Hi, we need a six-axis collaborative robot arm for the machine shops that buy our carts. Their people load tool holders by hand from a trolley, and they can't fence the machine off. The arm stands on the cart, works beside them for two shifts a day and is taught by leading it by hand. It must notice a push at any joint (ISO 10218-1, ISO/TS 15066). Plan on 600 a year.

It carries 10 kg at the flange and reaches 1200 mm to the wrist. Axes 1 and 2 do 130°/s, 3 and 4 do 180, 5 and 6 do 250. The elbow needs a full turn from -5 to 355°, the others ±180°. Repeatability is ±0.1 mm, and after it's been lifted off the cart and put back, it should find its points within 0.5 mm. Complete with hand it stays under 65 kg, and folded under 1.2 m above the cart top, to roll under the machine's hood. The hand takes tool holders up to 3 kg and small parts up to 0.5 kg. The operator must be able to swap the tool-holder gripper without tools. Tools need 16 wires and two 5 bar air lines at the wrist.

Our cabinet holds the amplifiers and safety unit: 200 V, 1000 W. Dry hall, IP20. User plug is the 20-pin RM21, air comes on M5 fittings. The cart top has eight M8 threads, 132 mm left and right of centre, at 80 and 132 mm ahead and behind. The fixed plinths take four M12 on a 195 mm square, and the arm must fit both. Tool face is our usual: 80 mm across, four M6 on a 63 mm circle, a 6 mm dowel 34 mm out midway between two screws, a 35 mm recess. We have mills, lathes and an assembly hall, and around us forges, moulders, foundries, sheet-metal, extrusion, printing, grinding, coating and electronics firms.

The designer's answer:

## Ten kilos, 1.37 m from the shoulder

Reach is measured to the wrist, but the flange stands 170 mm beyond it when it points ahead. The payload alone then asks 10 × 9.81 × 1.37 = 134 N m of the shoulder. With the links, their drives and a 1.7 kg hand I estimate 327 N m at the shoulder, 125 at the elbow, 33 at the roll and 23 at the bend. The first arm must confirm these. The last axis sees 9.8 N m if the 10 kg sits 100 mm off centre. The swivel lifts nothing, but its bearing takes the overturning moment, about 480 N m while a full load accelerates.

## An elbow that turns all the way round

The reach is split into 700 mm of lower arm and 500 mm of forearm.

| Choice | Taken | Rejected |
|---|---|---|
| Lower arm | 188 mm beside the forearm's plane; 66 mm of air between tube and folded wrist, with the roll at zero | In line: a wrist of radius 60 meets a tube of 52 at asin(112/500) = 13° on both sides, so 26° of the turn is lost |
| Drives | Motor and strain wave gear on the axis, both hollow | Motor beside the axis: a 135 mm gear and a 94 mm motor make a shoulder about 229 mm wide, against 162 |
| Sensing a push | Torque sensor behind each gear | Motor current: at 72 % efficiency the shoulder loses 0.28 × 3.2 × 160 = 143 N m, or 105 N at the flange, and a change in that friction looks like a push |
| Links | Sand castings on cores | Milling can't reach the rooms behind the webs; steel die-casting cores can't leave rooms wider than their mouths |

The flange axis stands 162 mm beside the forearm, so both wrist drives sit complete in one housing. This costs the roll 10 × 9.81 × 0.162 = 16 N m.

## Six joints from one construction

Rated torque is the lesser of motor × ratio × 0.72 and the gear's allowed mean torque.

| Axis | Gear | Motor, N m | Needed | Rated / peak | Brake × ratio | Output bearing |
|---|---|---|---|---|---|---|
| Swivel | 32, 160:1 | 2.4 | acceleration | 276 / 484 | 800 | 580 |
| Shoulder | 40, 160:1 | 3.2 | 327 | 369 / 560 | 800 | 520 |
| Elbow | 25, 120:1 | 1.55 | 125 | 134 / 204 | 300 | 258 |
| Roll | 20, 100:1 | 0.6 | 33 | 43 / 70 | 80 | 187 |
| Bend | 17, 100:1 | 0.6 | 23 | 43 / 70 | 80 | 124 |
| Flange | 14, 100:1 | 0.25 | 9.8 | 14 / 36 | 40 | 74 |

A size 32 gear allows 281 N m, too little for the shoulder. A cup-type size 40 is 135 mm across and still fits the 162 mm barrel. The roll shares the bend's motor but has a larger gear: its bearing sees about 160 N m at the elbow's peak torque, and a size 17 bearing allows 124.

The motors are shut in and uncooled, so I keep the air-gap stress low. At the shoulder it is 3.2 / (2π × 0.034² × 0.028) = 15.7 kPa.

The lower arm's tube has a radius of 53 mm at the shoulder and a 7 mm wall. At 560 N m it sees 560 000 × 53 / 2.68 × 10⁶ = 11 MPa. Sand-cast A356 endures about 50, so strength doesn't decide its size.

## Feeling a hand on the arm

Each sensor is a steel ring with six spokes between gear and next link. Two gauge bridges feed two separate channels, which the safety unit compares. The same signals let the operator lead the arm, with three buttons on the ring above the flange. The spokes also carry the link's tilting moment, so their roots are rounded. I estimate about 350 MPa there at the swivel, against a fatigue limit near 360, so this needs a test. Broken spokes would let the arm fall, so they must first be made wider; how much has to be worked out, as it weakens the signal.

## Wires that twist instead of bending

Sixteen user wires, two 4 mm hoses and the arm's own wiring pass through each joint along its axis, inside a tube that keeps them off the turning shaft. Between ties they lie loose, so that each twists by itself. The shortest free length is 400 mm: 180° / 0.4 m = 450° per metre, if the twist also spreads past the bends behind the drives. A life test must show that. The harness comes in four lengths that part at plug shelves under the housing covers, so one length can be replaced.

## Pieces, materials and what each process asks

| Pieces | Material | Process | What it asks |
|---|---|---|---|
| Base, three housings, lower arm, forearm | Aluminium A356 | Sand cast, milled, painted | Walls 7 to 11 mm, 2 mm stock, 1.5° draft |
| Caps, covers, skirt halves | ABS | Injection moulded | 3 mm walls, drawn toward the rim |
| Motor housings, teach ring | Aluminium 6061-T6 | Turned, drilled | Bearing and stator seats bored in one chucking |
| End shields, seal plates | Steel C45; aluminium 7075-T6 on axes 4 to 6 | Turned, drilled; shields also milled | Spigots |
| Rotor shafts | Steel C45 | Turned, milled, ground | Snap-ring grooves |
| Shoulder's output flange and cup ring; gear housing | Steel C45; aluminium 7075-T6 | Turned, drilled | Close pilots |
| Torque sensors | 42CrMo4 | Turned, milled | Round-ended windows |
| Tool flange | Stainless 303 | Turned, drilled | |
| Mounting plate, tool plate | Aluminium 6061-T6 | Milled | |
| Fingers, claws, claw bracket | Aluminium 5052-H32 | Laser cut, bent where needed | Bend radius |
| Clamps, shelves, flange cover; panel | Steel S355; S235 | Laser cut, bent where needed | Flat blanks |
| Cable rail | Spring steel 301 | Laser cut, polished | |
| Guide tubes; tube bushes | Stainless 304; acetal | Cut; turned | |
| Sensor boards; their liners | FR4; PET | Etched and populated; die cut | |

Gears, crossed roller bearings, frameless motors, brakes, encoders, seals, connectors, grippers and tool changer are bought.

## One foot for cart and plinth

The foot has the plinth's four M12 holes. For the cart I add a 20 mm plate with M12 threads and the cart's eight M8 holes. At the shoulder's peak torque, with the arm over a corner, one foot screw takes 560 / (0.195 × √2) = 2.0 kN. The same moment could tip the cart, which has to be worked out from its weight and wheelbase. A round and a diamond pin, 253 mm apart, locate the arm. The rear panel carries the main connector, the RM21 receptacle and two M5 air inlets.

## Two grippers on one flange

A 120 N air gripper holds 2 × 120 × 0.2 = 48 N by friction, against 29 N for a tool holder at rest and 88 N in a quick stop at three times its weight. One of 200 N would still hold only 80 N, and would press a trapped finger harder than the 140 N that ISO/TS 15066 allows. The single-acting gripper drops the holder if the air fails, so it needs a valve that keeps its pressure. It hangs on a manual changer with a thumb screw, which also passes air and sensor contacts. A 40 N electric gripper for small parts sits behind it on a bracket. Its cable goes to the second wrist socket and takes eight of the tools' wires. The gripper draws at most 1 A, which two wires each way share at 0.5 A, and four are left for its signals. Strapped outside the arm, the cable would leave these wires free but hold the axes back.

## Building and opening it

1. Build and run each drive on the bench.
2. Bolt the forearm to the elbow housing before the elbow's drive goes in, as its motor stands over those screws.
3. Join base with its skirt, shoulder, lower arm, elbow group, wrist and ring, and lay each length of harness as its links are joined.
4. Fit shelves, flange, covers, plate and hand.

Covers come off with M4 screws. Windows in the webs let fingers reach the sensor plugs.

## Check against the brief

| Target | Verdict |
|---|---|
| 10 kg at 1200 mm | To be tested: the drives hold the estimated loads, but the elbow's 125 of 134 N m is too close for an estimate: if its weighed links are heavier, it needs a stronger motor, and beyond 140 N m a larger gear too. The sensor roots are near their fatigue limit |
| Speeds | Missed by the shoulder with full load at full reach, where 1000 W allow at most 1000 × 0.72 / 327 = 2.20 rad/s, or 126°/s; the rest to be tested; motors turn 3030 to 4210 rpm, at most about their rated speeds |
| 200 V, 1000 W | Missed in fast lifts: full load at full reach and speed takes 327 × 2.27 / 0.72 = 1030 W at the shoulder alone, and other axes add to it. The controller slows them |
| Ranges | Met by each drive, with the wiring's twist still to be tested, though cart top, hand and folded links block some poses |
| ±0.1 mm | To be tested |
| 0.5 mm after refitting | To be tested: ±0.0225 mm at the diamond pin gives 0.14 mm at the fingers, 1.6 m away, but dirt under the foot adds tilt. The plate must stay on the cart |
| Under 65 kg | Met by estimate, 54.5 kg with plate and hand; the first arm must be weighed |
| Folded under 1.2 m | Met, 20 + 275 + 700 + 90 = 1085 mm; the hand must be turned so that its fingers clear the shoulder housing |
| Tool holders 3 kg, parts 0.5 kg | Met at rest, at a friction of 0.2: 48 N against 29, and 2 × 40 × 0.2 = 16 against 5. Missed for a tool holder in a quick stop, 48 N against 88, and too close for a part, 16 against 15, so the claws need pads too. A gentler stop would push longer against a person, so the fingers need pads shaped to the holder, whose form has to be worked out from the holders you use; stops on the spring brakes and oily holders to be tested |
| Gripper swap without tools | Met; the small gripper stays on |
| 16 wires, two air lines | Met, on two 8-pin sockets and two outlets; the hand's leads fill both sockets and its hose one outlet, so they must come off for a tool that needs all 16 wires and both air lines |
| Cart, plinth, tool face, plugs | Met: M8 holes at ±132 by ±80 and ±132 mm, M12 on 195; face 80, four M6 on 63, 6 mm dowel at 34, recess 35; RM21 and M5 |
| IP20 | Met; the largest gap is 4 mm, under the foot, of 12.5 allowed |
| Contact standards, leading by hand | Missed at full speed: the flange does 2.27 × 1.37 = 3.1 m/s, but the 280 N allowed on a chest let this mass hit it at under 0.5. The safety unit must cap the speed near people, at a value to be worked out. The rest to be tested; the air gripper's 120 N on a trapped finger stay under the 140 that ISO/TS 15066 allows |
| Two shifts | To be tested: motor heat, harness life, sensor roots |
| 600 a year | Not shown: at 12 arms a week, machine and assembly hours have to be worked out |

Other weak spots: a stop on the elbow's brake puts about 190 N m on the roll's bearing, just over its 187, so that brake must be weaker or the bearing larger. The shoulder's could put up to 800 on its own drive and the swivel's bearing, which allow 560 and 580, and each other brake could put more on its drive than the peak in the table; the rotors' share must be worked out and the brakes sized to suit. There are no hard stops, so the controller keeps the ranges. An overrun could tear power and earth wires in an arm that people hold, so the safety unit is set, before the arm first runs, to take the power away when an axis passes its limit.

The model that follows has none of the wider spokes, pads, gripper valve and brake changes yet. These and the contact tests must be settled before anyone works beside the arm. Which tool holders must the pads fit? Are slower lifts with a full load acceptable, or can your cabinet give more than 1000 W? Can your cycle bear slower moves beside people?

design.py (build123d, millimetres) builds the pieces and their assembly, and ends with product, the parts list, where each made piece names the folder of its shop programs. Its other words: bodies: what moves as one, the first standing still; joins: how the copies of a body hold; joints: a tree, each at 0 in the pose drawn; couples: gears, screws, belts and cables; order: each copy with the way it comes from, and how far; show: about six seconds of the product at work; stands: false if it is held, hung or bolted down; mounted: what a wall, door or bench holds; yearly: how many are made in a year; spec: the ratings, loads, sizes and flows of such a product; turn: leaves its place by turning; drives: what moves each axis; tools: tool points with their payload; harnesses: wires and cables with their ends, holds and runs, cut to length. Part 1 of 4:

FILE: design.py
"""Six-axis collaborative arm, 10 kg at 1200 mm, with teach ring, mounting plate and hand; the cell's cart and trolley are left out."""
import math
from functools import cache
from types import SimpleNamespace

from build123d import *


# ---- Axes. Each link is drawn folded: facing +x, lower arm upright, forearm and flange hanging.
SHOULDER_HEIGHT, LOWER_ARM, FOREARM, WRIST_OFFSET, FLANGE_DROP = 275, 700, 500, 162, 170
BASE_FRONT = -90  # the swivel counts from the side opposite the connectors
POSE = {"swivel": 107.5, "shoulder": 28, "elbow": 66.5, "roll": 31, "bend": -51, "turn": -10}
RANGE = {axis: (-5, 355) if axis == "elbow" else (-180, 180) for axis in POSE}
SPEED = {"swivel": 130, "shoulder": 130, "elbow": 180, "roll": 180, "bend": 250, "turn": 250}

# ---- Skin
WALL, SHOULDER_WALL, COVER_WALL = 7, 10, 3
SEAM = 1  # gap between two links
OVERRUN = 8  # a skin runs this far past the face at which it is cut off
EDGE_BREAK = 0.3  # where a hand meets a milled edge; it is drawn on the plate, and not on the castings
PLATE_SIDE, PLATE_THICK = 300, 20
FOOT_SIDE, FOOT_THICK, FOOT_CORNER, FOOT_PITCH, FOOT_HOLE = 224, 22, 15, 195, 14
BASE_ROWS = [(FOOT_THICK, 220, 54), (60, 209, 62), (98, 190, 70)]  # z, side, corner radius
SKIRT_ROWS = [BASE_ROWS[-1], (132, 170, 73), (167, 160, 78)]
# Ball housings: rows of z, reach to -x, reach to +x, least y, most y; a dome of (height, lean to +y) stands on the last.
SHOULDER_ROWS = [(-114, 78, 92, -78, 78), (-100, 82, 102, -82, 82), (-80, 83, 104, -83, 83), (-56, 90, 103, -86, 90), (-32, 107, 112, -92, 102), (-8, 110, 112, -93, 104)]
SHOULDER_DOME, SHOULDER_FOOT, SHOULDER_SEAM = (102, -4), -106, -101
ELBOW_ROWS = [(-116, 58, 71, -58, 58), (-96, 58, 73, -58, 60), (-72, 60, 74, -61, 66), (-50, 92, 75, -72, 84), (-27, 106, 87, -82, 93), (-2, 110, 90, -85, 95)]
ELBOW_DOME, ELBOW_FOOT, ELBOW_SEAM = (92, -4), -108, -92
WRIST_ROWS = [(-112, 51, 51, -51, 51), (-90, 51, 51, -51, 51), (-68, 55, 55, -54, 54), (-44, 67, 66, -60, 66), (-20, 70, 73, -66, 74), (0, 78, 81, -70, 78), (20, 79, 84, -70, 78)]
WRIST_DOME, WRIST_FOOT, WRIST_SEAM = (129, 26), -104, 71
ARM_OFFSET, ARM_TUBE = -188, (53, 48)  # the tube's radius at shoulder and elbow
# Hubs: radius at the seam, radius of the ball end, y of its tip.
SHOULDER_HUB, ELBOW_HUB, WRIST_HUB = (81, 77, -300), (68, 65, -272), (60, 55, -70)
FOREARM_ROWS = [(58.5, ELBOW_FOOT + OVERRUN), (50.5, -250), (42, -390), (37, -FOREARM)]  # radius, z
BLEND = 12

BASE_FRAME = Pos(0, 0, PLATE_THICK)
SHOULDER_FRAME = BASE_FRAME * Pos(0, 0, SHOULDER_HEIGHT) * Rot(0, 0, BASE_FRONT + POSE["swivel"])
ARM_FRAME = SHOULDER_FRAME * Rot(0, POSE["shoulder"], 0)
ELBOW_FRAME = ARM_FRAME * Pos(0, 0, LOWER_ARM) * Rot(0, -POSE["elbow"], 0)
FOREARM_FRAME = ELBOW_FRAME * Rot(0, 0, POSE["roll"])
WRIST_FRAME = FOREARM_FRAME * Pos(0, 0, -FOREARM) * Rot(0, -POSE["bend"], 0)
RING_FRAME = WRIST_FRAME * Pos(0, WRIST_OFFSET, 0) * Rot(0, 0, POSE["turn"])


def facing(y, z, degrees):
    """A plane through (0, y, z) that looks so many degrees up from +y."""
    return Plane((0, y, z), (1, 0, 0), (0, math.cos(math.radians(degrees)), math.sin(math.radians(degrees))))


# The faces on which caps and covers sit.
SHOULDER_CAP_SEAT = facing(-239, -3, 189)
ELBOW_CAP_SEAT = facing(-226, LOWER_ARM + 4, 169)
WRIST_CAP_SEAT = facing(-38, -FOREARM - 5, 193)
SHOULDER_COVER_SEAT = facing(28, 18, 45)
ELBOW_COVER_SEAT = facing(25, 18, 45)
WRIST_COVER_SEAT = facing(171, 43, 66)
# Rims: the outline on each seat (reach to -x and +x, least and most y), and the angles of its screws.
CORNERS = (45, 135, 225, 315)
SHOULDER_CAP = SimpleNamespace(seat=SHOULDER_CAP_SEAT, rim=(75, 75, -75, 75), screws=CORNERS)
ELBOW_CAP = SimpleNamespace(seat=ELBOW_CAP_SEAT, rim=(62, 62, -62, 62), screws=CORNERS)
WRIST_CAP = SimpleNamespace(seat=WRIST_CAP_SEAT, rim=(50, 50, -50, 50), screws=CORNERS)
SHOULDER_COVER = SimpleNamespace(seat=SHOULDER_COVER_SEAT, rim=(102, 105, -95, 92), screws=range(0, 360, 60))
ELBOW_COVER = SimpleNamespace(seat=ELBOW_COVER_SEAT, rim=(104, 86, -89, 88), screws=range(0, 360, 60))
WRIST_COVER = SimpleNamespace(seat=WRIST_COVER_SEAT, rim=(77, 82, -73, 75), screws=(0, 90, 180, 270))
RIM_WIDTH, RIM_THICK, FINGER_WAY, FINGER_REACH = 15, 9, 13, 90
COVER_SCREW, COVER_SCREW_INSET, COVER_POCKET, POCKET_WALL, MOULD_DRAFT = 4, 9, 4.5, 2, 1.5
POCKET_LIP, POCKET_MOUTH, SHUT_OFF = 1, 7, 5  # in a steep wall a pocket's lip ends on a land, and not in a feather edge
GATE_RELIEF = (6, 3, 0.6)  # width, reach and depth of the step in a seat that clears the stub of its cover's gate
HATCH_Y, HATCH_TOP, HATCH_BOTTOM, HATCH_HALF, HATCH_GAP = -27, -193, -293, 26, 0.5
HATCH_SEAT = facing(HATCH_Y, (HATCH_TOP + HATCH_BOTTOM) / 2, 180)
HATCH_SCREWS = [(x, y) for x in (-32, 32) for y in (-25, 25)]
HATCH_RIB = 2  # at both ends of the cover; thinner than its wall, which would sink over it
DECK, DECK_THICK, BASE_WALL, BASE_BOSS = BASE_ROWS[-1][0], 10, 11, 75
SKIRT_SCREWS, SKIRT_GAP, SKIRT_GATE = [(-87, -22), (0, -87), (87, -22)], 0.4, (16, -SKIRT_ROWS[0][1] / 2)
FOOT_BOLTS = [(x * FOOT_PITCH / 2, y * FOOT_PITCH / 2) for x in (-1, 1) for y in (-1, 1)]
FOOT_POCKET, FOOT_RELIEF, DATUM_PAD = 30, (80, 4), (50, 14)
FOOT_DOWELS, FOOT_DOWEL, DOWEL_SEAT = [(104, -72), (-104, 72)], (8, 20), 12  # they stand in the plate, and bring the arm back to its taught points
DIAMOND_LAND, DIAMOND_PLAY, DIAMOND_PRESS, DIAMOND_FLANK = 1.6, 0.03, 0.02, 30  # the second is a diamond pin, which takes up 0.07 either way in their distance
PLATE_BOLTS = [(x, y) for x in (-132, 132) for y in (-132, -80, 80, 132)]
# The lug beside a hub's seam, for a transport brace or a cable guide: outline, hole, thickness.
ELBOW_LUG, WRIST_LUG, LUG_THICK = ([(0, -50), (0, -83), (31, -80), (57, -35)], (26, -71)), ([(0, 45), (0, 76), (-32, 71), (-53, 25)], (-27, 62)), 10
# Zero slots: an axis is at its zero when one key lies in the slots of both its links. Width, depth, length
ZERO_SLOT, ZERO_DEPTH, ZERO_LENGTH, SHOULDER_NOSE = 4, 2.5, 6, 97.5
PANEL_Y, PANEL_Z, PANEL_SIZE, PANEL_CORNER, PANEL_THICK, PANEL_WINDOW = 118, 53, (156, 80), 14, 5, (124, 56)
PANEL_SCREWS = [(x, y) for x in (-69, 69) for y in (-31, 31)] + [(16, -34), (16, 34)]
MAIN_PORT, MAIN_CUTOUT, MAIN_FLANGE, MAIN_PITCH, MAIN_HEIGHT, HOOD_LENGTH = (-26, 0), (56, 42), (75, 66), (64, 56), 29, 60
MAIN_FLANGE_THICK, CLIP_WIDTH, CLIP_REACH = 5.5, 36, 11
USER_PORT, SPARE_PORTS, AIR_PORTS = (28, -14), [(26, 15), (51, 12)], [(53, -6), (53, -20)]
BATTERY_AT, BATTERY_PITCH, EARTH_AT = (0, 80), 68, (70, 0)  # the cell hangs just behind the panel
CELL_RADIUS, CELL_LENGTH, CELL_HEIGHT, HOLDER_FLOOR, CELL_SOCKET = 7.25, 50.5, 9, 2, Pos(-20, 11.5, 8) * Rot(0, 0, 90)  # size AA
EARTH_SCREW, EARTH_LENGTH, LOCK_WASHER = 4, 10, (4.3, 8, 0.5)
# Under each housing's cover two lengths of harness meet on a shelf: its place on the cover's seat, and the places of the earth screws
SHELVES = {
    "shoulder": SimpleNamespace(cover=SHOULDER_COVER, at=Pos(0, 32), earths=[(82, -43), (-79, -43)]),
    "elbow": SimpleNamespace(cover=ELBOW_COVER, at=Pos(-8, 27.3) * Rot(0, 0, 2.5), earths=[(-81, -39.5), (65.5, -39.5)]),
    "wrist": SimpleNamespace(cover=WRIST_COVER, at=Pos(12.5, 13.5) * Rot(0, 0, -45), earths=[(-47, -44)]),
}
SHELF_THICK, SHELF_WIDTH, SHELF_REACH, SHELF_TONGUES, SHELF_SCREWS = 2.5, 32, (-14, 53), (97, 8), [(-10, 49), (10, 49)]
UNION_SIZE, UNION_PITCH, UNION_SCREW, HOSE = (24, 20, 9), 11, 3, 4
# The harness is tied to a thin rail, with which it is drawn into the lower arm: section, distances of its screws from the hubs' axes, heights of the ties
RAIL_WIDTH, RAIL_THICK, RAIL_INSETS, RAIL_SCREW = 14, 0.8, (44, 36), 4
RAIL_TIES = {"rail low": 180, "rail foot": 330, "rail head": 370, "rail high": 520}  # the outer two hold only the branches, behind the rail
STOCK, CAST_DRAFT, CAST_FILLET, CORE_FILLET = 2, 1.5, 3, 2

RING_RADIUS, RING_BOTTOM, RING_ROOM, RING_PORT_Z, RING_PORT_FLAT = 51, -163, 40, -138, 48
BUTTON_ANGLES, SOCKET_ANGLES, AIR_ANGLES = (-78, 60, 120), (-136, 180), (-22, 22)
SOCKET_FACE, SOCKET_DEPTH, COUPLING = 3, 15, (12, 1, 6.5)  # M12 x 1 to IEC 61076-2-101, and its length
PLUG_BOOT, BOOT_LENGTH = Pos(0, 0, 12) * Rot(0, 62, 0), 20
FLANGE_RADIUS, FLANGE_STEP, FLANGE_THICK, FLANGE_SPIGOT, FLANGE_PILOT = 40, 6, 12, 48.5, 17.5
FLANGE_SCREW_RADIUS, TOOL_BOLT_RADIUS, TOOL_DOWEL = 43.5, 31.5, (-34, 0)
FLANGE_RECESS, FLANGE_FLOOR, FLANGE_BORE = 6, 2.5, 8  # a cover in the recess shuts the bore
LID_THICK, LID_SCREW, LID_SCREW_RADIUS = 1.5, (2.5, 4), 12.5
FLANGE_DOWEL_AT, FLANGE_DOWEL = (0, FLANGE_SCREW_RADIUS), (3, 8)  # it clocks the flange on the ring

# ---- Hand
TOOL_PLATE, TOOL_PLATE_THICK = (-58, 34, -45, 68), 12  # least and most x, least and most y
CHANGER_RADIUS, CHANGER_SPIGOT, CHANGER_BOLT_RADIUS, CHANGER_SPLIT, CHANGER_BOTTOM = 31, 18, 24, -211, -232
LOCK_ANGLE, LOCK_Z, CHANGER_PLUG, CHANGER_SEATS = -72, -221, (-146, -206), 8  # the plug's angle and height; the metal under each half's screws
GRIPPER_HALF, GRIPPER_DEPTH, GRIPPER_SHOULDER, GRIPPER_HEAD, GRIPPER_BOTTOM = 81, 60, -247, -266, -279
JAW_AT, JAW_SIZE, JAW_STROKE = 54, (32, 40, 16), 30
FINGER_THICK, FINGER_BEND, FINGER_BLADE, FINGER_PITCH, BLADE_HOLES = 6, 33, 60, 22, [(18, 2), (50, 8)]
CLAW_AT, CLAW_BODY, CLAW_SPREAD, CLAW_STROKE, CLAW_THICK = (-14, 52, -207), (44, 28, 42), 8, 4, 8
BRACKET_THICK, BRACKET_FOOT, BRACKET_PITCH = 3, 26, 18
CHANGER_PORT = (-95, CHANGER_SPLIT + 4)  # angle and height of the air port
# Air goes down from the port through both halves into the gripper's top, with an O-ring in each face of the tool side
AIR_WAY_RADIUS, AIR_WAY, AIR_RING, AIR_RING_SEAT = 23.5, 2.5, (3, 1.5), 1.15
# Four spring contacts of the robot side bear on the tool side's pads, whose lead is plugged into the gripper's back
CONTACT_ANGLE, CONTACT_PITCH, JAW_LEAD, JAW_SOCKET = -141, 3.5, (132, LOCK_Z), (-55, -262)

# ---- Drives: one construction in four sizes, and two more with a larger gear, for shoulder and roll. z runs from the output face back to the encoder
HUB_HEIGHT, PILOT, SEAL_PLATE, END_TURN, SHIELD, SHIELD_SPIGOT, ENCODER = 8, 2, 5, 4, 10, 4, 10
BEARING_WIDTH, BALL, SEAL_WIDTH, WAVE_WASHER, CAM_HUB, SHAFT_FLAT, LEAD_SLOT = 7, 3.5, 4, 1.5, 5, 1, 14
PLAY, GRIP, GLUE, LEAD_IN = 0.025, 0.005, 0.04, 0.5  # on the radius: pilots, press fits, bonded seats
CLOSE, GEAR_LIP = 0.005, 3  # the pilots that centre a gear have this play on the radius, so that its wave generator runs within 0.02 of its axis
GAUGE_ANGLE, BOARD_MARGIN, BUSH_FLANGE, PIN_HOLE = 33, 3, 1.5, 3.2
SNAP_THICK, SNAP_HEIGHT, GROOVE_WIDTH, GROOVE_DEPTH, GROOVE_LAND = 1.2, 1.6, 1.3, 0.5, 1.2
SPOKES, FOIL, GAUGE_RECESS, BOARD, BOARD_SCREW, BUSH, SHAFT_END, CLAMP = 6, 0.2, 1.5, 1.6, 2, 3, 3.5, 2.5
BOARD_BACK, TAIL_ANGLES, TAIL_WIDTH, SET_SCREW = HUB_HEIGHT - GAUGE_RECESS, (-145, 145), 5, (2.5, 3)
LINER, LINER_HOLE = 0.125, 3.2  # a film keeps the vias and tracks of the board's underside off the steel
BOARD_SEAT = BOARD_BACK - LINER
WAVES, WAVE_WIDTH, WAVE_PRELOAD, LIP_PRELOAD = 4, 1.9, 0.8, 0.2  # the wave washers are soft enough to take up the tolerances of bearings, shaft and housing
ROTOR_HUB, ROTOR_WEB, ROTOR_RING = 2, 4, 5.5
GEAR_EFFICIENCY = 0.72
MOTOR_SOCKET, BRAKE_SOCKET, ENCODER_SOCKET = 0, 120, 240
PITCH = {2: 0.4, 2.5: 0.45, 3: 0.5, 4: 0.7, 5: 0.8, 6: 1, 8: 1.25, 12: 1.75}
CLEARANCE = {2: 2.4, 2.5: 2.9, 3: 3.4, 4: 4.5, 5: 5.5, 6: 6.6, 8: 9}
HEADS = {2: (3.8, 1.5), 2.5: (4.5, 2), 3: (5.5, 2.5), 4: (7, 3), 5: (8.5, 4), 6: (10, 5), 8: (13, 6), 12: (18, 10)}  # ISO 4762: head, key
WASHERS = {3: (3.2, 7, 0.5), 12: (13, 24, 2.5)}  # ISO 7089
KEYWAYS = {2: (1.2, 1), 3: (1.8, 1.4)}  # DIN 6885: depth in shaft and hub
LENGTHS = (5, 6, 8, 10, 12, 16, 20, 25, 30, 35, 40, 45, 50, 60, 70, 80)


def screw_length(d, grip, engaged=1.5):
    return next(length for length in LENGTHS if length >= grip + engaged * d)


def tongue(width, height, offset, thick=CLAMP):
    """The upright of a harness clamp, whose face stands `offset` beside the axis; each bears 50 N at its tie."""
    return SimpleNamespace(width=width, height=height, offset=offset, thick=thick)


class DriveSize:
    """Radii (_r), widths (_w) and threads (_m) of a drive with a hat-type gear, and the stations (z_) that follow from them."""

    cup, front, wall_w, coils = False, None, 5, 12

    def __init__(s, like=None, **sizes):
        s.like, s.sizes = like or s, sizes
        vars(s).update(s.like.sizes | sizes)
        s.rated = min(s.gear_nm, round(s.motor_nm * s.ratio * GEAR_EFFICIENCY))  # gear_nm: the mean torque that the gear's maker allows; tilt_nm: the output bearing's moment in running
        s.play = 3 * PLAY if s.housing_r > 50 else PLAY
        s.z_plate = HUB_HEIGHT + s.sensor_w
        s.z_spline = s.z_plate + SEAL_PLATE
        s.gear_stations()
        s.z_shaft, s.z_cam = s.z_seal - 0.5, s.z_seal + SEAL_WIDTH + 0.5
        s.z_cam_bore = s.z_cam + GROOVE_WIDTH
        s.z_key = (s.z_cam_bore + s.z_hub) / 2
        s.z_mount, s.z_wall = s.z_housing + s.flange_w, s.z_housing + s.wall_w
        s.z_collar = s.z_wall - GROOVE_LAND - GROOVE_WIDTH
        s.z_bearing = s.z_collar - BEARING_WIDTH
        s.z_nose = min(s.z_bearing - 2 - SEAL_WIDTH, s.z_lip - 1)
        s.z_stack = s.z_wall + 1 + END_TURN
        s.z_shield = s.z_stack + s.stack_w + END_TURN + 1
        s.z_brake = s.z_shield + SHIELD
        s.z_encoder = s.z_brake + s.brake_w
        s.z_rear = s.z_encoder + ENCODER
        s.flange_r, s.flat_r, s.board_r = s.unit_r + 1.5, s.stator_r - 6.5, (s.hub_r + 1 + s.like.sensor_r) / 2
        s.rim_r, s.window_r, s.socket_r = s.slot_r + s.slot_w / 2 + 0.5, s.hub_r + 2.5 + s.window / 2, s.like.sensor_r - 5
        s.z_spline_head = HUB_HEIGHT + s.bolt_m + 0.3
        s.spline_screw = screw_length(s.bolt_m, (s.z_plate if s.cup else s.z_race) - s.z_spline_head, 1.2)
        s.mount_screw = screw_length(s.bolt_m, s.z_mount - s.z_mount_head, 1.8)
        s.mount_thread = s.z_mount_head + s.mount_screw - s.z_mount + 1.5
        s.seat_w = round(s.mount_thread + 5)
        if not s.cup:
            s.keeper_screw = max(length for length in LENGTHS if length <= s.z_mount - s.z_race - 3)
            s.z_keeper_head = s.z_mount - 0.5 - s.keeper_screw
        s.clamp_w = s.front.thick if s.front else CLAMP
        s.link_screw = screw_length(s.link_m, s.web_w + s.clamp_w, 1.2)
        s.shield_screw = screw_length(s.shield_m, SHIELD - SHIELD_SPIGOT)
        s.brake_screw = screw_length(s.brake_m, s.brake_w + ENCODER + CLAMP)

    def gear_stations(s):
        s.z_race = s.z_mount_head = s.z_spline + s.spline_w
        s.z_brim = s.z_race + s.race_w
        s.z_housing, s.z_lip = s.z_brim + s.brim_w, s.z_brim - GEAR_LIP
        s.z_seal, s.z_hub = s.z_spline - SEAL_WIDTH, s.z_race + CAM_HUB


class CupDriveSize(DriveSize):
    """A cup-type gear is slimmer, so a larger size fits the same hub. Sensor, brake and encoder are those of the size `like`."""

    cup = True

    def gear_stations(s):
        s.z_race = s.z_plate + s.output_w
        s.z_brim = s.z_race + s.race_w
        s.z_boss, s.z_mount_head = s.z_brim - 4, s.z_race + 9
        s.z_cup, s.z_housing = s.z_boss + s.boss_w, s.z_boss + s.cup_w
        s.z_case, s.z_lip = s.z_housing - s.spline_w, s.z_housing - GEAR_LIP
        s.z_seal, s.z_hub = s.z_cup + 17, s.z_housing - 11.5


# The motors are shut in and uncooled. Those of shoulder and elbow, which hold the arm up, give their rated torque with under 16 kPa at the air gap; the swivel has the shoulder's laminations.
SIZE_32 = DriveSize(
    size=32, ratio=160, tilt_nm=580, gear_nm=281, peak=484, watts=880, motor_nm=2.4, brake_nm=5, bearing=6808, bolts=12, bolt_m=5, link_m=8, shield_m=4, brake_m=3, dowel=(6, 16), key=(3, 10),
    unit_r=71, bolt_r=66, race_r=58, spline_r=55, spline_bolt_r=50, gear_r=41, sensor_r=58, hub_r=32, link_bolt_r=24, slot_r=38, housing_r=55, stator_r=47, gap_r=34, coils=18, brake_r=44,
    journal_r=20, bearing_r=26, cam_r=19, seal_r=(24, 25), bore_r=15, tube_r=14, o_ring_r=(44.25, 59.75), cord=1.5, window=30,
    sensor_w=11, slot_w=10, spoke_w=6, root_r=2, spline_w=14, race_w=24, brim_w=3, flange_w=7, stack_w=18, brake_w=17, web_w=15, tube_w=0.8, strip_w=0.6, rear=tongue(10, 14.5, 6.5))
SIZE_40 = CupDriveSize(
    SIZE_32, size=40, tilt_nm=520, gear_nm=586, peak=560, watts=1160, motor_nm=3.2, unit_r=67.5, bolt_r=60, race_r=52.5, race_bolt_r=44, race_bore_r=37, gear_r=51, boss_r=32, boss_bolt_r=25, boss_bore_r=16, o_ring_r=(None, 54.25),
    output_w=10, boss_w=6, cup_w=53, spline_w=21, pilot_w=4, stack_w=28, boss_screw=(8, 30), race_screw=12, keeper_m=3, keeper_screws=(20, 30))
SIZE_25 = DriveSize(
    size=25, ratio=120, tilt_nm=258, gear_nm=140, peak=204, watts=590, motor_nm=1.55, brake_nm=2.5, bearing=6806, bolts=12, bolt_m=4, link_m=6, shield_m=3, brake_m=3, dowel=(4, 10), key=(2, 10),
    unit_r=55, bolt_r=51, race_r=44.5, spline_r=42.5, spline_bolt_r=38.5, gear_r=31.5, sensor_r=45.5, hub_r=25, link_bolt_r=19, slot_r=29, housing_r=45, stator_r=38, gap_r=27, coils=18, brake_r=36,
    journal_r=15, bearing_r=21, cam_r=14, seal_r=(17.5, 18.5), bore_r=11.75, tube_r=11, o_ring_r=(34, 46.5), cord=1, window=28,
    sensor_w=10, slot_w=6, spoke_w=4, root_r=2, spline_w=10, race_w=21, brim_w=3, flange_w=6, stack_w=22, brake_w=16, web_w=13, tube_w=0.8, strip_w=0.5, rear=tongue(10, 13.5, 6))
SIZE_17 = DriveSize(
    size=17, ratio=100, tilt_nm=124, gear_nm=51, peak=70, watts=270, motor_nm=0.6, brake_nm=0.8, bearing=6805, bolts=8, bolt_m=3, link_m=4, shield_m=2.5, brake_m=2.5, dowel=(3, 8), key=(2, 6),
    unit_r=40, bolt_r=37, race_r=32, spline_r=30, spline_bolt_r=27, gear_r=21.5, sensor_r=32.5, hub_r=18, link_bolt_r=14, slot_r=20.75, housing_r=33, stator_r=27, gap_r=17, brake_r=26,
    journal_r=12.5, bearing_r=18.5, cam_r=12, seal_r=(16, 16), bore_r=9.75, tube_r=9, o_ring_r=(23.5, 33), cord=1, window=26,
    sensor_w=8, slot_w=4, spoke_w=3, root_r=1.5, spline_w=6.5, race_w=17, brim_w=2.5, flange_w=5, stack_w=18, brake_w=12, web_w=12, tube_w=0.8, strip_w=0.4, rear=tongue(8, 15.5, 5.5))
# The roll's bearing and sensor carry forearm, wrist and payload, so its gear is larger and its spokes are wider. Motor and board are the bend's.
SIZE_20 = DriveSize(
    SIZE_17, size=20, tilt_nm=187, gear_nm=64, bolts=12, unit_r=45, bolt_r=42, race_r=37, spline_r=35, spline_bolt_r=31, gear_r=25.2, sensor_r=37.5, o_ring_r=(27, 38),
    spoke_w=5, spline_w=7.5, race_w=18.5, brim_w=3)
# This flexspline is too narrow for the front bearing, which sits behind it in a thicker wall.
SIZE_14 = DriveSize(
    size=14, ratio=100, tilt_nm=74, gear_nm=14, peak=36, watts=110, motor_nm=0.25, brake_nm=0.4, bearing=6804, bolts=8, bolt_m=3, link_m=3, shield_m=2, brake_m=2.5, dowel=(2, 6), key=(2, 6),
    unit_r=35, bolt_r=32, race_r=27, spline_r=25.5, spline_bolt_r=22.75, gear_r=17.6, sensor_r=27.5, hub_r=13.5, link_bolt_r=10.5, slot_r=16.25, housing_r=29, stator_r=24, gap_r=14.5, brake_r=22.5,
    journal_r=10, bearing_r=16, cam_r=9.5, seal_r=(13.5, 14), bore_r=7.5, tube_r=7, o_ring_r=(19.5, 28), cord=1, window=22,
    sensor_w=7, slot_w=4, spoke_w=2, root_r=1.5, spline_w=6, race_w=15, brim_w=2.5, flange_w=5, wall_w=11, stack_w=10, brake_w=11, web_w=5, tube_w=0.3, strip_w=0.3, front=tongue(5, 11.5, 3.7, 1.5), rear=None)
FOREARM_TONGUE = tongue(18, 60, 5.5)  # it brings the roll drive's tie down to the forearm's hatch
TUBE_START, CUP_SPIGOT, SPOT_MARGIN, TIE_INSET, TIE_NOTCH, MOUTH_LIP = 3, 3, 1.5, 4.5, 4, 1.5


def joint(size, host, link, at, rear, shift=(0, 0, 0), clock=0):
    """A drive sits in its host, turned by `clock`, with its output face at `at`; it is bolted to the link, in whose frame that face lies `shift` further."""
    frames = [Plane(Vector(at) + Vector(by), (1, 0, 0), rear).location for by in ((0, 0, 0), shift)]
    return SimpleNamespace(size=size, host=host, link=link, in_host=frames[0] * Rot(0, 0, clock), in_link=frames[1])


SWIVEL_FACE, SHOULDER_FACE, ROLL_FACE, TURN_FACE = 190, -183, -92, -124
JOINTS = {
    "swivel": joint(SIZE_32, "base", "shoulder housing", (0, 0, SWIVEL_FACE), (0, 0, -1), (0, 0, -SHOULDER_HEIGHT)),
    "shoulder": joint(SIZE_40, "shoulder housing", "lower arm", (0, SHOULDER_FACE, 0), (0, 1, 0), clock=-90),
    "elbow": joint(SIZE_25, "elbow housing", "lower arm", (0, ELBOW_SEAM - SIZE_25.z_mount, 0), (0, 1, 0), (0, 0, LOWER_ARM)),
    "roll": joint(SIZE_20, "forearm", "elbow housing", (0, 0, ROLL_FACE), (0, 0, -1)),
    "bend": joint(SIZE_17, "wrist housing", "forearm", (0, WRIST_SEAM - SIZE_17.z_mount, 0), (0, 1, 0), (0, 0, -FOREARM), -90),
    "turn": joint(SIZE_14, "wrist housing", "ring", (0, WRIST_OFFSET, TURN_FACE), (0, 0, 1), (0, -WRIST_OFFSET, 0), 90),
}
FRAMES = {"base": BASE_FRAME, "shoulder housing": SHOULDER_FRAME, "lower arm": ARM_FRAME, "elbow housing": ELBOW_FRAME, "forearm": FOREARM_FRAME, "wrist housing": WRIST_FRAME, "ring": RING_FRAME}
PANEL_FACE = Plane((0, PANEL_Y, PANEL_Z), (-1, 0, 0), (0, 1, 0))
ON, UNDER = (Align.CENTER, Align.CENTER, Align.MIN), (Align.CENTER, Align.CENTER, Align.MAX)


# ---- Sketches and features that many pieces share
def polar(radius, degrees):
    return radius * math.cos(math.radians(degrees)), radius * math.sin(math.radians(degrees))


def circle_of(radius, count, start=0.0):
    return [polar(radius, start + 360 * k / count) for k in range(count)]


def outline(points, plane=Plane.XZ):
    return Face(Wire.make_polygon([plane.from_local_coords(p) for p in points]))


def egg(back, front, y0, y1, plane=Plane.XY):
    """Two half ellipses that meet at x = 0."""
    points = [(c * (front if c > 0 else back), (y0 + y1) / 2 + s * (y1 - y0) / 2) for c, s in circle_of(1, 16, 180)]
    return Face(Wire(Edge.make_spline([plane.from_local_coords(p) for p in points], periodic=True, parameters=list(range(17)))))


def ovoid(rows, dome, wall=0.0, y=0.0):
    """The sections of a ball housing, or of the room inside its wall."""
    z, back, front, y0, y1 = rows[-1]
    eased = [[a + (b - a) * share for a, b in zip(p, q)] for p, q in zip(rows, rows[1:]) for share in (0.25, 0.75)]
    rows, sections = [rows[0], *eased, rows[-1]], []
    for before, row, after in zip([rows[0], *rows], rows[:-1], rows[1:]):
        inset = [wall * math.hypot(1, (after[i] - before[i]) / (after[0] - before[0])) for i in range(5)]
        sections.append(egg(row[1] - inset[1], row[2] - inset[2], y + row[3] + inset[3], y + row[4] - inset[4], Plane.XY.offset(row[0])))
    for degrees in range(0, 89, 8):
        c, s = polar(1, degrees)
        middle, half = y + (y0 + y1) / 2 + dome[1] * s**1.5, ((y1 - y0) / 2 - wall) * c
        sections.append(egg((back - wall) * c, (front - wall) * c, middle - half, middle + half, Plane.XY.offset(z + (dome[0] - wall) * s)))
    return sections


def hub_section(hub, seam, z, wall=0.0):
    """Half the section of a hub: a cone from the seam that runs into a ball."""
    radius, ball, centre = hub[0] - wall, hub[1] - wall, hub[2] + hub[1]
    length = seam + OVERRUN - centre
    lean = math.degrees(math.acos(ball / math.hypot(radius, length)) - math.atan2(length, radius))
    on_ball = [(x, centre - y, z) for x, y in (polar(ball, a) for a in (lean, 45, 90))]
    flanks = Wire.make_polygon([on_ball[2], (0, seam + OVERRUN, z), (radius, seam + OVERRUN, z), on_ball[0]], close=False)
    return Face(Wire([Edge.make_three_point_arc(*on_ball), *flanks.edges()])).rotate(Axis((0, 0, z), (0, 1, 0)), -90 if z > 0 else 90)


def creases(part):
    """The edges along which two curved faces of a body meet at an angle."""
    curved = [f for f in part.faces() if f.geom_type != GeomType.PLANE]
    pairs = [(e, [f for f in curved if any(e.is_same(own) for own in f.edges())]) for e in part.edges()]
    return [e for e, faces in pairs if len(faces) == 2 and faces[0].normal_at(e @ 0.5).get_angle(faces[1].normal_at(e @ 0.5)) > 5]


def spots(points, z=0.0, way=1, frame=Location()):
    """Places at height z that look along +z, or along -z."""
    return [frame * Pos(x, y, z) * Rot(0 if way > 0 else 180, 0, 0) for x, y in points]


def radial(radius, degrees, z):
    """A place on a barrel about z that looks outward, with its x pointing down."""
    return Rot(0, 0, degrees) * Pos(radius, 0, z) * Rot(0, 90, 0)


def holes(kind, at, d, depth, through=False, pitch=None):
    """Like holes: "drill", "tap", "ream", "sink" (flat bottom), "face" (a pad milled off), "bore" (a milled seat with a lead-in) or "notch" (open toward its +x)."""
    return SimpleNamespace(kind=kind, at=at, d=d, depth=depth, through=through or kind == "drill", pitch=pitch or PITCH.get(d))


def drilled(hole):
    """Diameter and depth of the drill that goes before a tap or a reamer."""
    if hole.kind == "tap":
        return round(hole.d - hole.pitch, 2), hole.depth + (0 if hole.through else 3 * hole.pitch)
    return hole.d - 0.2, hole.depth + (0 if hole.through else 1)


def hole_shape(hole):
    with BuildPart(mode=Mode.PRIVATE) as shape:
        Cylinder(hole.d / 2, hole.depth, align=UNDER)
        if hole.kind in ("tap", "ream") and not hole.through:
            Cylinder(drilled(hole)[0] / 2, drilled(hole)[1], align=UNDER)
        if hole.kind == "bore":
            Cone(hole.d / 2, hole.d / 2 + LEAD_IN, LEAD_IN, align=UNDER)
        if hole.kind == "notch":
            Box(2 * hole.d, hole.d, hole.depth, align=(Align.MIN, Align.CENTER, Align.MAX))
    return shape.part


def cut_holes(groups):
    add([at * shape for hole, shape in zip(groups, map(hole_shape, groups)) for at in hole.at], mode=Mode.SUBTRACT)


def zero_slot(face, radius, degrees, length=ZERO_LENGTH):
    """In the edge of a seam's face."""
    return holes("notch", [face.location * Rot(0, 0, degrees) * Pos(radius - ZERO_DEPTH + ZERO_SLOT / 2, 0)], ZERO_SLOT, length)


def chamfered(profile):
    """A closed profile of (radius, z) or (radius, z, chamfer), as plain points."""
    points = []
    for before, corner, after in zip(profile[-1:] + profile, profile, profile[1:] + profile[:1]):
        if len(corner) == 2:
            points.append(corner)
            continue
        for other in (before, after):
            share = corner[2] / math.dist(corner[:2], other[:2])
            points.append(tuple(a + (b - a) * share for a, b in zip(corner[:2], other)))
    return points


def turn(profile, mode=Mode.ADD):
    revolve(outline(chamfered(profile)), Axis.Z, mode=mode)


def band(inner, outer, z0, z1, *edge):
    """The profile of a plain ring."""
    return [(inner, z0, *edge), (outer, z0, *edge), (outer, z1, *edge), (inner, z1, *edge)]


def drum(frame, radius, z0, z1):
    return Solid.make_cylinder(radius, z1 - z0, Plane(frame * Pos(0, 0, z0) * Rot(0, 0, 90)))


def slab(face, z0=0.0, z1=150.0, side=260):
    """A block over a face."""
    return Solid.make_box(side, side, z1 - z0, Plane(face.location * Pos(-side / 2, -side / 2, z0)))


def fold(blank):
    """A sheet piece: its base lies on z = 0, and its flap is bent up where the base ends at x = blank.at."""
    with BuildPart() as piece:
        extrude(blank.base, blank.thick, dir=(0, 0, 1))
        if blank.flap:
            hinge = Axis((blank.at, 0, blank.thick + blank.radius), (0, -1, 0))
            edge = outline([(-blank.width / 2, 0), (blank.width / 2, 0), (blank.width / 2, blank.thick), (-blank.width / 2, blank.thick)], Plane.YZ.offset(blank.at))
            revolve(edge, hinge, blank.angle)
            add(Solid.extrude(blank.flap.face().translate((blank.at, 0, 0)), (0, 0, blank.thick)).rotate(hinge, blank.angle))
    return piece.part


def sheet(base, thick, flap=None, at=0.0, width=0.0, angle=90, radius=None):
    return SimpleNamespace(base=base, thick=thick, flap=flap, at=at, width=width, angle=angle, radius=radius or thick)


# ---- The skin of each link; with a wall, the room inside it
def ball_housing_skin(rows, dome, barrel, seam, wall, y=0.0):
    with BuildPart() as skin:
        loft(ovoid(rows, dome, wall, y))
        with BuildSketch(Plane((0, y, 0), (0, 0, -1), (0, -1, 0))):
            Circle(barrel - wall)
        extrude(amount=y - seam + 2 * OVERRUN)
        fillet(creases(skin.part), BLEND + wall)
    return skin.part


@cache
def shoulder_skin(wall=0.0):
    return ball_housing_skin(SHOULDER_ROWS, SHOULDER_DOME, SHOULDER_HUB[0], SHOULDER_SEAM, wall)


@cache
def elbow_skin(wall=0.0):
    return ball_housing_skin(ELBOW_ROWS, ELBOW_DOME, ELBOW_HUB[0], ELBOW_SEAM, wall)


@cache
def wrist_skin(wall=0.0):
    return ball_housing_skin(WRIST_ROWS, WRIST_DOME, WRIST_HUB[0], WRIST_SEAM, wall, WRIST_OFFSET)


def hub_skin(hub, seam, z, wall=0.0):
    return Solid.revolve(hub_section(hub, seam, z, wall), 360, Axis((0, 0, z), (0, 1, 0)))


@cache
def arm_skin(wall=0.0):
    with BuildPart() as skin:
        add(hub_skin(SHOULDER_HUB, SHOULDER_SEAM, 0, wall))
        with Locations(Pos(0, ARM_OFFSET, LOWER_ARM / 2) * Rot(0, 0, 90)):
            Cone(ARM_TUBE[0] - wall, ARM_TUBE[1] - wall, LOWER_ARM)
        add(hub_skin(ELBOW_HUB, ELBOW_SEAM, LOWER_ARM, wall))
        fillet(creases(skin.part), BLEND if wall else BLEND * 3 / 4)
    return skin.part


@cache
def forearm_skin(wall=0.0):
    with BuildPart() as skin:
        with BuildSketch(Plane.YZ):
            with BuildLine():
                flank = Spline([(r - wall, z) for r, z in FOREARM_ROWS])
                Polyline(flank @ 1, (0, FOREARM_ROWS[-1][1]), (0, FOREARM_ROWS[0][1]), flank @ 0)
            make_face()
        revolve()
        add(hub_skin(WRIST_HUB, WRIST_SEAM, -FOREARM, wall))
        fillet(creases(skin.part), BLEND / 2 + wall)
    return skin.part


def squares(rows, wall=0.0):
    """Sections with round corners, for the base and its skirt."""
    sections = []
    for z, side, corner in rows:
        with BuildSketch(Plane.XY.offset(z)) as section:
            RectangleRounded(side - 2 * wall, side - 2 * wall, corner - wall)
        sections.append(section.sketch)
    return sections


# ---- Castings. Each is its skin, cut off at its machined faces, less its cored room and its holes
SHOULDER_FACES = [facing(SHOULDER_SEAM, 0, 180), facing(0, SHOULDER_FOOT, -90), SHOULDER_COVER_SEAT]
ARM_FACES = [facing(SHOULDER_SEAM - SEAM, 0, 0), facing(ELBOW_SEAM - SEAM, LOWER_ARM, 0), SHOULDER_CAP_SEAT, ELBOW_CAP_SEAT]
ELBOW_FACES = [facing(ELBOW_SEAM, 0, 180), facing(0, ELBOW_FOOT, -90), ELBOW_COVER_SEAT]
FOREARM_FACES = [facing(WRIST_SEAM - SEAM, -FOREARM, 0), facing(0, ELBOW_FOOT - SEAM, 90), WRIST_CAP_SEAT]
WRIST_FACES = [facing(WRIST_SEAM, 0, 180), facing(WRIST_OFFSET, WRIST_FOOT, -90), WRIST_COVER_SEAT]


def lug(shape, face, z):
    """The lug behind a hub's seam face; its back leans for draft."""
    points, (hole_x, _) = shape
    with BuildPart() as tab:
        with BuildSketch(Plane.XZ.offset(-face.origin.Y - OVERRUN)) as plan:
            add(outline([(x, z + up) for x, up in points], Plane.XY))
            fillet(plan.vertices().sort_by_distance((points[2][0], z + points[2][1], 0))[0], LUG_THICK)
        extrude(amount=OVERRUN + 2 * LUG_THICK, dir=(0, -1, 0))
        split(bisect_by=Plane((hole_x, face.origin.Y - LUG_THICK, z), z_dir=(*polar(1, 90 + math.copysign(2 * CAST_DRAFT, hole_x)), 0)))
    return tab.part


def rim_screws(cover):
    back, front, y0, y1 = cover.rim
    ways = [polar(1, degrees) for degrees in cover.screws]
    return [(c * ((front if c > 0 else back) - COVER_SCREW_INSET), (y0 + y1) / 2 + s * ((y1 - y0) / 2 - COVER_SCREW_INSET)) for c, s in ways]


def mouth(cover, z0=-RIM_THICK - 1, z1=OVERRUN):
    """The opening inside a cover's rim."""
    back, front, y0, y1 = cover.rim
    return Solid.extrude(egg(back - RIM_WIDTH, front - RIM_WIDTH, y0 + RIM_WIDTH, y1 - RIM_WIDTH, cover.seat.offset(z0)), cover.seat.z_dir * (z1 - z0))


def leave_rim(cover):
    add(slab(cover.seat, -RIM_THICK), mode=Mode.SUBTRACT)
    add(mouth(cover))
    return [cover.seat.offset(-RIM_THICK)]


def leave_pad(axis):
    """Stock on a web, all over the sensor's board."""
    j = JOINTS[axis]
    radius = j.size.like.sensor_r + BOARD_MARGIN - LEAD_IN
    add(Solid.make_cone(radius, radius - STOCK, STOCK, Plane(j.in_link).offset(PILOT)), mode=Mode.SUBTRACT)


def leave_web(axis, radius):
    """The wall to which a drive's output is bolted."""
    j = JOINTS[axis]
    add(drum(j.in_link, radius, -j.size.web_w - STOCK, PILOT), mode=Mode.SUBTRACT)
    leave_pad(axis)
    return [Plane(j.in_link).offset(z) for z in (-j.size.web_w - STOCK, PILOT)]


def leave_cup(axis, hub, seam, z):
    """The same wall at the bottom of a hub, whose side runs on unbroken past the tube."""
    j = JOINTS[axis]
    add(drum(j.in_link, hub[0] - 2, -j.size.web_w - STOCK, j.size.z_rear), mode=Mode.SUBTRACT)
    add(hub_skin(hub, seam, z, WALL).split(Plane(j.in_link).offset(PILOT)))
    leave_pad(axis)
    return [Plane(j.in_link).offset(PILOT)]


def finger_way(axis, *angles):
    """A notch in the cap's rim, over the sensor's socket."""
    j = JOINTS[axis]
    for degrees in angles:
        add(drum(j.in_link * Pos(*polar(j.size.socket_r, degrees)), FINGER_WAY, -FINGER_REACH, -j.size.web_w - STOCK - RIM_THICK))


def leave_seat(axis, radius, ahead=STOCK):
    """The ring in which a drive sits."""
    j = JOINTS[axis]
    z0, z1 = j.size.z_mount - ahead, j.size.z_mount + j.size.seat_w
    add(drum(j.in_host, radius, z0, z1), mode=Mode.SUBTRACT)
    add(drum(j.in_host, j.size.housing_r - STOCK, z0, z1))
    return [Plane(j.in_host).offset(z1)]


def round_off(planes):
    """Fillets the corners where the rims, webs and seats on these planes meet the wall."""
    for plane in planes:
        flats = [f for f in faces().filter_by(plane) if abs(plane.to_local_coords(f.center()).Z) < PLAY]
        fillet(max(flats, key=lambda f: f.area).outer_wire().edges(), CORE_FILLET)


def seat_holes(axis, sunk=0):
    s, frame = JOINTS[axis].size, JOINTS[axis].in_host
    face = [holes("sink", spots([(0, 0)], s.z_mount - sunk, -1, frame), 2 * s.flange_r + 2, sunk)] if sunk else []
    return face + [
        holes("bore", spots([(0, 0)], s.z_mount, -1, frame), 2 * s.housing_r, s.seat_w, through=True),
        holes("tap", spots(mount_bolts(s), s.z_mount, -1, frame), s.bolt_m, s.mount_thread),
    ]


def link_holes(axis, stock=STOCK, windows=(0,)):
    """Screws, dowel, and the windows through which two fingers reach the sensor board's sockets."""
    s, frame = JOINTS[axis].size, JOINTS[axis].in_link
    return [
        holes("drill", spots(link_bolts(s), 0, 1, frame), CLEARANCE[s.link_m], s.web_w + stock),
        holes("ream", spots([(0, s.link_bolt_r)], 0, 1, frame), s.dowel[0], s.web_w + stock, through=True),
        holes("sink", spots([polar(s.window_r, a) for a in windows], PILOT, 1, frame), s.window, PILOT + s.web_w + stock, through=True),
    ]


def on_web(axis, x, y):
    """A place on the unpainted inner side of a link's web."""
    j = JOINTS[axis]
    return spots([(x, y)], -j.size.web_w - STOCK, -1, j.in_link)[0]


def web_earth(axis):
    return on_web(axis, -JOINTS[axis].size.board_r, 0)


def rail_seats():
    return [on_web("shoulder", 0, -RAIL_INSETS[0]), on_web("elbow", 0, RAIL_INSETS[1])]


def rim_earths(name):
    return spots(SHELVES[name].earths, frame=SHELVES[name].cover.seat.location)


def earth_holes(*seats):
    return holes("tap", seats, EARTH_SCREW, EARTH_LENGTH + 0.6)

def shelf_holes(name):
    shelf = SHELVES[name]
    return [holes("tap", spots(SHELF_SCREWS, frame=shelf.cover.seat.location * shelf.at), COVER_SCREW, RIM_THICK - 2), earth_holes(*rim_earths(name))]


def web_holes(axis):
    """The face that looks at the sensor's board is milled in one set-up with the pilot."""
    s, frame = JOINTS[axis].size, JOINTS[axis].in_link
    return [
        holes("face", spots([(0, 0)], PILOT + STOCK, 1, frame), 2 * (s.like.sensor_r + BOARD_MARGIN), STOCK),
        holes("bore", spots([(0, 0)], PILOT, 1, frame), 2 * s.hub_r, PILOT),
        holes("sink", spots([(0, 0)], 0, 1, frame), 2 * s.tube_r, s.web_w + STOCK, through=True),
        holes("sink", spots([(0, 0)], -s.web_w - STOCK, -1, frame), 2 * (s.hub_r + SPOT_MARGIN), STOCK),
        *link_holes(axis),
    ]


def gate_relief(at):
    """At this place on the edge of a seat, whose +x looks outward."""
    width, reach, depth = GATE_RELIEF
    return holes("notch", [at * Pos(width / 2 - reach, 0)], width, depth)


def rim_holes(cover):
    """The cover's threads, and the relief under its gate, at the +x end of the rim."""
    _, front, y0, y1 = cover.rim
    return [holes("tap", spots(rim_screws(cover), frame=cover.seat.location), COVER_SCREW, RIM_THICK - 0.5), gate_relief(cover.seat.location * Pos(front, (y0 + y1) / 2))]


def lug_hole(shape, face):
    return holes("drill", spots([(shape[1][0], -shape[1][1])], frame=face.location), 6, LUG_THICK + 1)


@cache
def shoulder_room():
    with BuildPart() as parted:
        add(shoulder_skin(SHOULDER_WALL))
        round_off(leave_web("swivel", 2 * SHOULDER_HUB[0]))
    under_web, over_web = parted.solids().sort_by(Axis.Z)
    with BuildPart() as room:
        add(over_web)
        round_off(leave_seat("shoulder", SHOULDER_HUB[0] + BLEND, 3 * OVERRUN + SIZE_40.spline_w) + leave_rim(SHOULDER_COVER))
        add(drum(JOINTS["shoulder"].in_host, SIZE_40.flange_r + 3, SIZE_40.z_brim, SIZE_40.z_mount - STOCK))  # the gear lies sunk in the barrel
        add(drum(Location(), SIZE_32.hub_r + SPOT_MARGIN + LEAD_IN, 0, SHOULDER_DOME[0]).split(SHOULDER_COVER_SEAT.offset(OVERRUN), Keep.BOTTOM))  # the rim is notched over the swivel screws
        add(under_web)
    return room.part


def shoulder_holes():
    slots = [zero_slot(SHOULDER_FACES[0], SHOULDER_HUB[0], 180), zero_slot(SHOULDER_FACES[1], SHOULDER_NOSE, 0)]
    return [*seat_holes("shoulder", STOCK), *web_holes("swivel"), *rim_holes(SHOULDER_COVER), *shelf_holes("shoulder"), *slots]


@cache
def arm_room():
    with BuildPart() as room:
        add(arm_skin(WALL))
        round_off(leave_cup("shoulder", SHOULDER_HUB, SHOULDER_SEAM, 0) + leave_cup("elbow", ELBOW_HUB, ELBOW_SEAM, LOWER_ARM) + leave_rim(SHOULDER_CAP) + leave_rim(ELBOW_CAP))
        finger_way("shoulder", 0)
        finger_way("elbow", 0)
    return room.part


def arm_holes():
    slots = [zero_slot(face, hub[0], 180) for face, hub in zip(ARM_FACES, (SHOULDER_HUB, ELBOW_HUB))]
    inside = [holes("tap", rail_seats(), RAIL_SCREW, 8.5), earth_holes(web_earth("shoulder"))]
    return [*web_holes("shoulder"), *web_holes("elbow"), *rim_holes(SHOULDER_CAP), *rim_holes(ELBOW_CAP), lug_hole(ELBOW_LUG, ARM_FACES[1]), *slots, *inside]


@cache
def elbow_room():
    with BuildPart() as room:
        add(elbow_skin(WALL))
        round_off(leave_web("roll", 2 * ELBOW_HUB[0]) + leave_seat("elbow", ELBOW_HUB[0] + BLEND, 3 * OVERRUN) + leave_rim(ELBOW_COVER))
    return room.part


def elbow_holes():
    slots = [zero_slot(ELBOW_FACES[0], ELBOW_HUB[0], 180), zero_slot(ELBOW_FACES[1], ELBOW_ROWS[0][1], 180)]
    return [*seat_holes("elbow"), *web_holes("roll"), *rim_holes(ELBOW_COVER), *shelf_holes("elbow"), *slots]


@cache
def forearm_room():
    with BuildPart() as room:
        add(forearm_skin(WALL))
        round_off(leave_cup("bend", WRIST_HUB, WRIST_SEAM, -FOREARM) + leave_seat("roll", FOREARM_ROWS[0][0]) + leave_rim(WRIST_CAP))
        finger_way("bend", 0, 180)
        with Locations(*spots([(-2 * HATCH_HALF, 0), (2 * HATCH_HALF, 0)], -RIM_THICK, frame=HATCH_SEAT.location)):
            Box(2 * HATCH_HALF, HATCH_TOP - HATCH_BOTTOM + 2 * WALL, 2 * HATCH_HALF, align=ON, mode=Mode.SUBTRACT)  # ledges for the cover
    return room.part


def forearm_holes():
    hatch = holes("tap", spots(HATCH_SCREWS, frame=HATCH_SEAT.location), COVER_SCREW, RIM_THICK, through=True)
    slots = [zero_slot(FOREARM_FACES[0], WRIST_HUB[0], 0), zero_slot(FOREARM_FACES[1], ELBOW_ROWS[0][1], 180)]
    return [*seat_holes("roll", STOCK), *web_holes("bend"), *rim_holes(WRIST_CAP), *slots, hatch, lug_hole(WRIST_LUG, FOREARM_FACES[0]), earth_holes(web_earth("bend"))]


@cache
def wrist_room():
    with BuildPart() as room:
        add(wrist_skin(WALL))
        round_off(leave_seat("bend", WRIST_HUB[0] + BLEND, 3 * OVERRUN) + leave_seat("turn", WRIST_HUB[0] + BLEND) + leave_rim(WRIST_COVER))
    return room.part


def wrist_holes():
    slots = [zero_slot(WRIST_FACES[0], WRIST_HUB[0], 0), zero_slot(WRIST_FACES[1], RING_RADIUS, -90)]
    return [*rim_holes(WRIST_COVER), *shelf_holes("wrist"), *slots, *seat_holes("bend"), *seat_holes("turn", STOCK)]


def arm_outside():
    return arm_skin() + lug(ELBOW_LUG, ARM_FACES[1], LOWER_ARM)


def forearm_outside():
    return forearm_skin() + lug(WRIST_LUG, FOREARM_FACES[0], -FOREARM)


def casting(outside, faces, room, drillings):
    with BuildPart() as piece:
        add(outside)
        for face in faces:
            add(slab(face), mode=Mode.SUBTRACT)
        add(room, mode=Mode.SUBTRACT)
        cut_holes(drillings)
    return piece.part


def make_shoulder_housing():
    return casting(shoulder_skin(), SHOULDER_FACES, shoulder_room(), shoulder_holes())


def make_lower_arm():
    return casting(arm_outside(), ARM_FACES, arm_room(), arm_holes())


def make_elbow_housing():
    return casting(elbow_skin(), ELBOW_FACES, elbow_room(), elbow_holes())


def make_forearm():
    with BuildPart() as piece:
        add(casting(forearm_outside(), FOREARM_FACES, forearm_room(), forearm_holes()))
        with Locations(HATCH_SEAT):
            Box(4 * HATCH_HALF, HATCH_TOP - HATCH_BOTTOM, 2 * HATCH_HALF, align=ON, mode=Mode.SUBTRACT)
    return piece.part


def make_wrist_housing():
    return casting(wrist_skin(), WRIST_FACES, wrist_room(), wrist_holes())


BASE_TOP, BOX_LENGTH = SWIVEL_FACE - SIZE_32.z_mount, PANEL_Y + 2 * STOCK - BASE_BOSS / 2
BASE_FACES = [facing(0, 0, -90), facing(0, BASE_TOP, 90), PANEL_FACE, facing(-FOOT_SIDE / 2, DATUM_PAD[1] / 2, 180)]


@cache
def base_room():
    ceiling, seat, bore = DECK - DECK_THICK, BASE_TOP - SIZE_32.seat_w, SIZE_32.housing_r - STOCK
    with BuildPart() as room:
        loft(squares(BASE_ROWS, BASE_WALL))
        extrude(squares(BASE_ROWS[:1], BASE_WALL)[0], -FOOT_THICK - STOCK, taper=-CAST_DRAFT)
        with BuildSketch(Plane.XY.offset(-STOCK)):
            with Locations((0, (BASE_BOSS + BOX_LENGTH) / 2 - STOCK)):
                RectangleRounded(PANEL_SIZE[0] - 6, BOX_LENGTH - 3 * BASE_WALL, CAST_FILLET + 4)
        extrude(amount=DECK, taper=CAST_DRAFT)
        split(bisect_by=Plane.XY.offset(ceiling), keep=Keep.BOTTOM)
        round_off([Plane.XY.offset(ceiling)])
        with Locations(*spots(FOOT_BOLTS, -STOCK)):  # the wall bulges inward round the bolt pockets
            Cylinder(FOOT_POCKET / 2 + 5, DECK, align=ON, mode=Mode.SUBTRACT)
        turn([(0, ceiling), (BASE_BOSS - BASE_WALL, ceiling), (BASE_BOSS - BASE_WALL - 2, seat, CAST_FILLET), (bore, seat), (bore - 1, BASE_TOP + STOCK), (0, BASE_TOP + STOCK)])
        with BuildSketch(Plane.YZ):  # the foot is relieved in the middle of its left and right sides
            with Locations((0, -STOCK)):
                Trapezoid(FOOT_RELIEF[0] + 2 * STOCK, FOOT_RELIEF[1] + STOCK, 60, align=(Align.CENTER, Align.MIN))
        extrude(amount=FOOT_SIDE, both=True)
    return room.part


@cache
def base_outside():
    with BuildPart() as piece:
        with BuildSketch(Plane.XY.offset(-STOCK)):
            RectangleRounded(FOOT_SIDE, FOOT_SIDE, FOOT_CORNER)
        extrude(amount=FOOT_THICK + 2 * STOCK, taper=2 * CAST_DRAFT)
        loft(squares(BASE_ROWS))
        with BuildPart():  # connector box
            with BuildSketch(Plane.XY.offset(-STOCK)):
                with Locations((0, (BASE_BOSS + BOX_LENGTH) / 2)):
                    Rectangle(PANEL_SIZE[0] + 8, BOX_LENGTH)
            extrude(amount=DECK + STOCK - 1, taper=CAST_DRAFT)
            fillet(edges().filter_by(Axis.Y).group_by(Axis.Z)[-1], PANEL_CORNER)
        with BuildSketch(Plane.XY.offset(-STOCK)):  # datum pad in front, with its stock
            with Locations((0, -FOOT_SIDE / 2 - STOCK)):
                Rectangle(DATUM_PAD[0], 7, align=(Align.CENTER, Align.MIN))
        extrude(amount=DATUM_PAD[1] + STOCK, taper=CAST_DRAFT)
        turn([(0, DECK), (BASE_BOSS + 1, DECK), (BASE_BOSS, BASE_TOP + STOCK), (0, BASE_TOP + STOCK)])
        fillet(piece.edges().sort_by_distance((BASE_BOSS + 1, 1, DECK))[0], CAST_FILLET)
    return piece.part


def battery_screws():
    return [(BATTERY_AT[0] + way * BATTERY_PITCH / 2, BATTERY_AT[1]) for way in (-1, 1)]


def base_holes():
    pocket_top = BASE_ROWS[1][0] + DECK_THICK
    return [
        *seat_holes("swivel"),
        holes("sink", spots(FOOT_BOLTS, pocket_top), FOOT_POCKET, pocket_top - FOOT_THICK),
        holes("drill", spots(FOOT_BOLTS, 0, -1), FOOT_HOLE, FOOT_THICK + STOCK),
        holes("ream", spots(FOOT_DOWELS, 0, -1), FOOT_DOWEL[0], FOOT_DOWEL[1] - DOWEL_SEAT + 1),
        holes("tap", spots([(way * x, way * y) for way in (1, -1) for x, y in SKIRT_SCREWS], DECK), COVER_SCREW, 8.5),
        *(gate_relief(Rot(0, 0, degrees) * Pos(*SKIRT_GATE, DECK) * Rot(0, 0, -90)) for degrees in (0, 180)),
        holes("tap", spots(PANEL_SCREWS, frame=PANEL_FACE.location), 4, 8.5),
        zero_slot(Plane.XY.offset(DECK), BASE_ROWS[-1][1] / 2, BASE_FRONT, 2 * ZERO_LENGTH),
        holes("tap", spots(battery_screws(), DECK - DECK_THICK, -1), 4, 5.2),
        earth_holes(*spots([EARTH_AT], DECK - DECK_THICK, -1)),
    ]


def make_base():
    with BuildPart() as piece:
        add(casting(base_outside(), BASE_FACES, base_room(), base_holes()))
        with BuildSketch(PANEL_FACE):
            RectangleRounded(*PANEL_WINDOW, 7)
        extrude(amount=-2 * BASE_WALL, mode=Mode.SUBTRACT)
    return piece.part


# ---- Mouldings. Each lies with its rim on z = 0: its solid outside less its room.
def screw_cups(points, radius, z):
    """Cones about the screws, from z up through the shell."""
    height = 90
    return [Solid.make_cone(radius, radius + height * math.tan(math.radians(MOULD_DRAFT / 2)), height, Plane((x, y, z))) for x, y in points]


def pocket_mouth(skin, screw):
    """Opens a screw's pocket outward, from the height at which its lip grows thin."""
    at = Pos(*screw) * Rot(0, 0, 90 * round(math.atan2(screw[1], screw[0]) / (math.pi / 2)))
    lip = (at * Pos(COVER_POCKET + POCKET_LIP, 0)).position
    land = max(COVER_WALL, *(round(p.Z) for p, _ in skin.find_intersection_points(Axis(lip, (0, 0, 1)))))
    with BuildPart(mode=Mode.PRIVATE) as gap:
        with BuildSketch(Plane(at).offset(land)):
            Rectangle(2 * COVER_POCKET, POCKET_MOUTH, align=(Align.MIN, Align.CENTER))
        extrude(amount=40, taper=-MOULD_DRAFT / 2)
    return gap.part


def moulding_outside(skin, screws, steep=False):
    mouths = [pocket_mouth(skin, screw) for screw in screws if steep]
    with BuildPart() as piece:
        add(skin)
        add(screw_cups(screws, COVER_POCKET, COVER_WALL) + mouths, mode=Mode.SUBTRACT)
        cut_holes([holes("drill", spots(screws, COVER_WALL), CLEARANCE[COVER_SCREW], COVER_WALL)])
    return piece.part
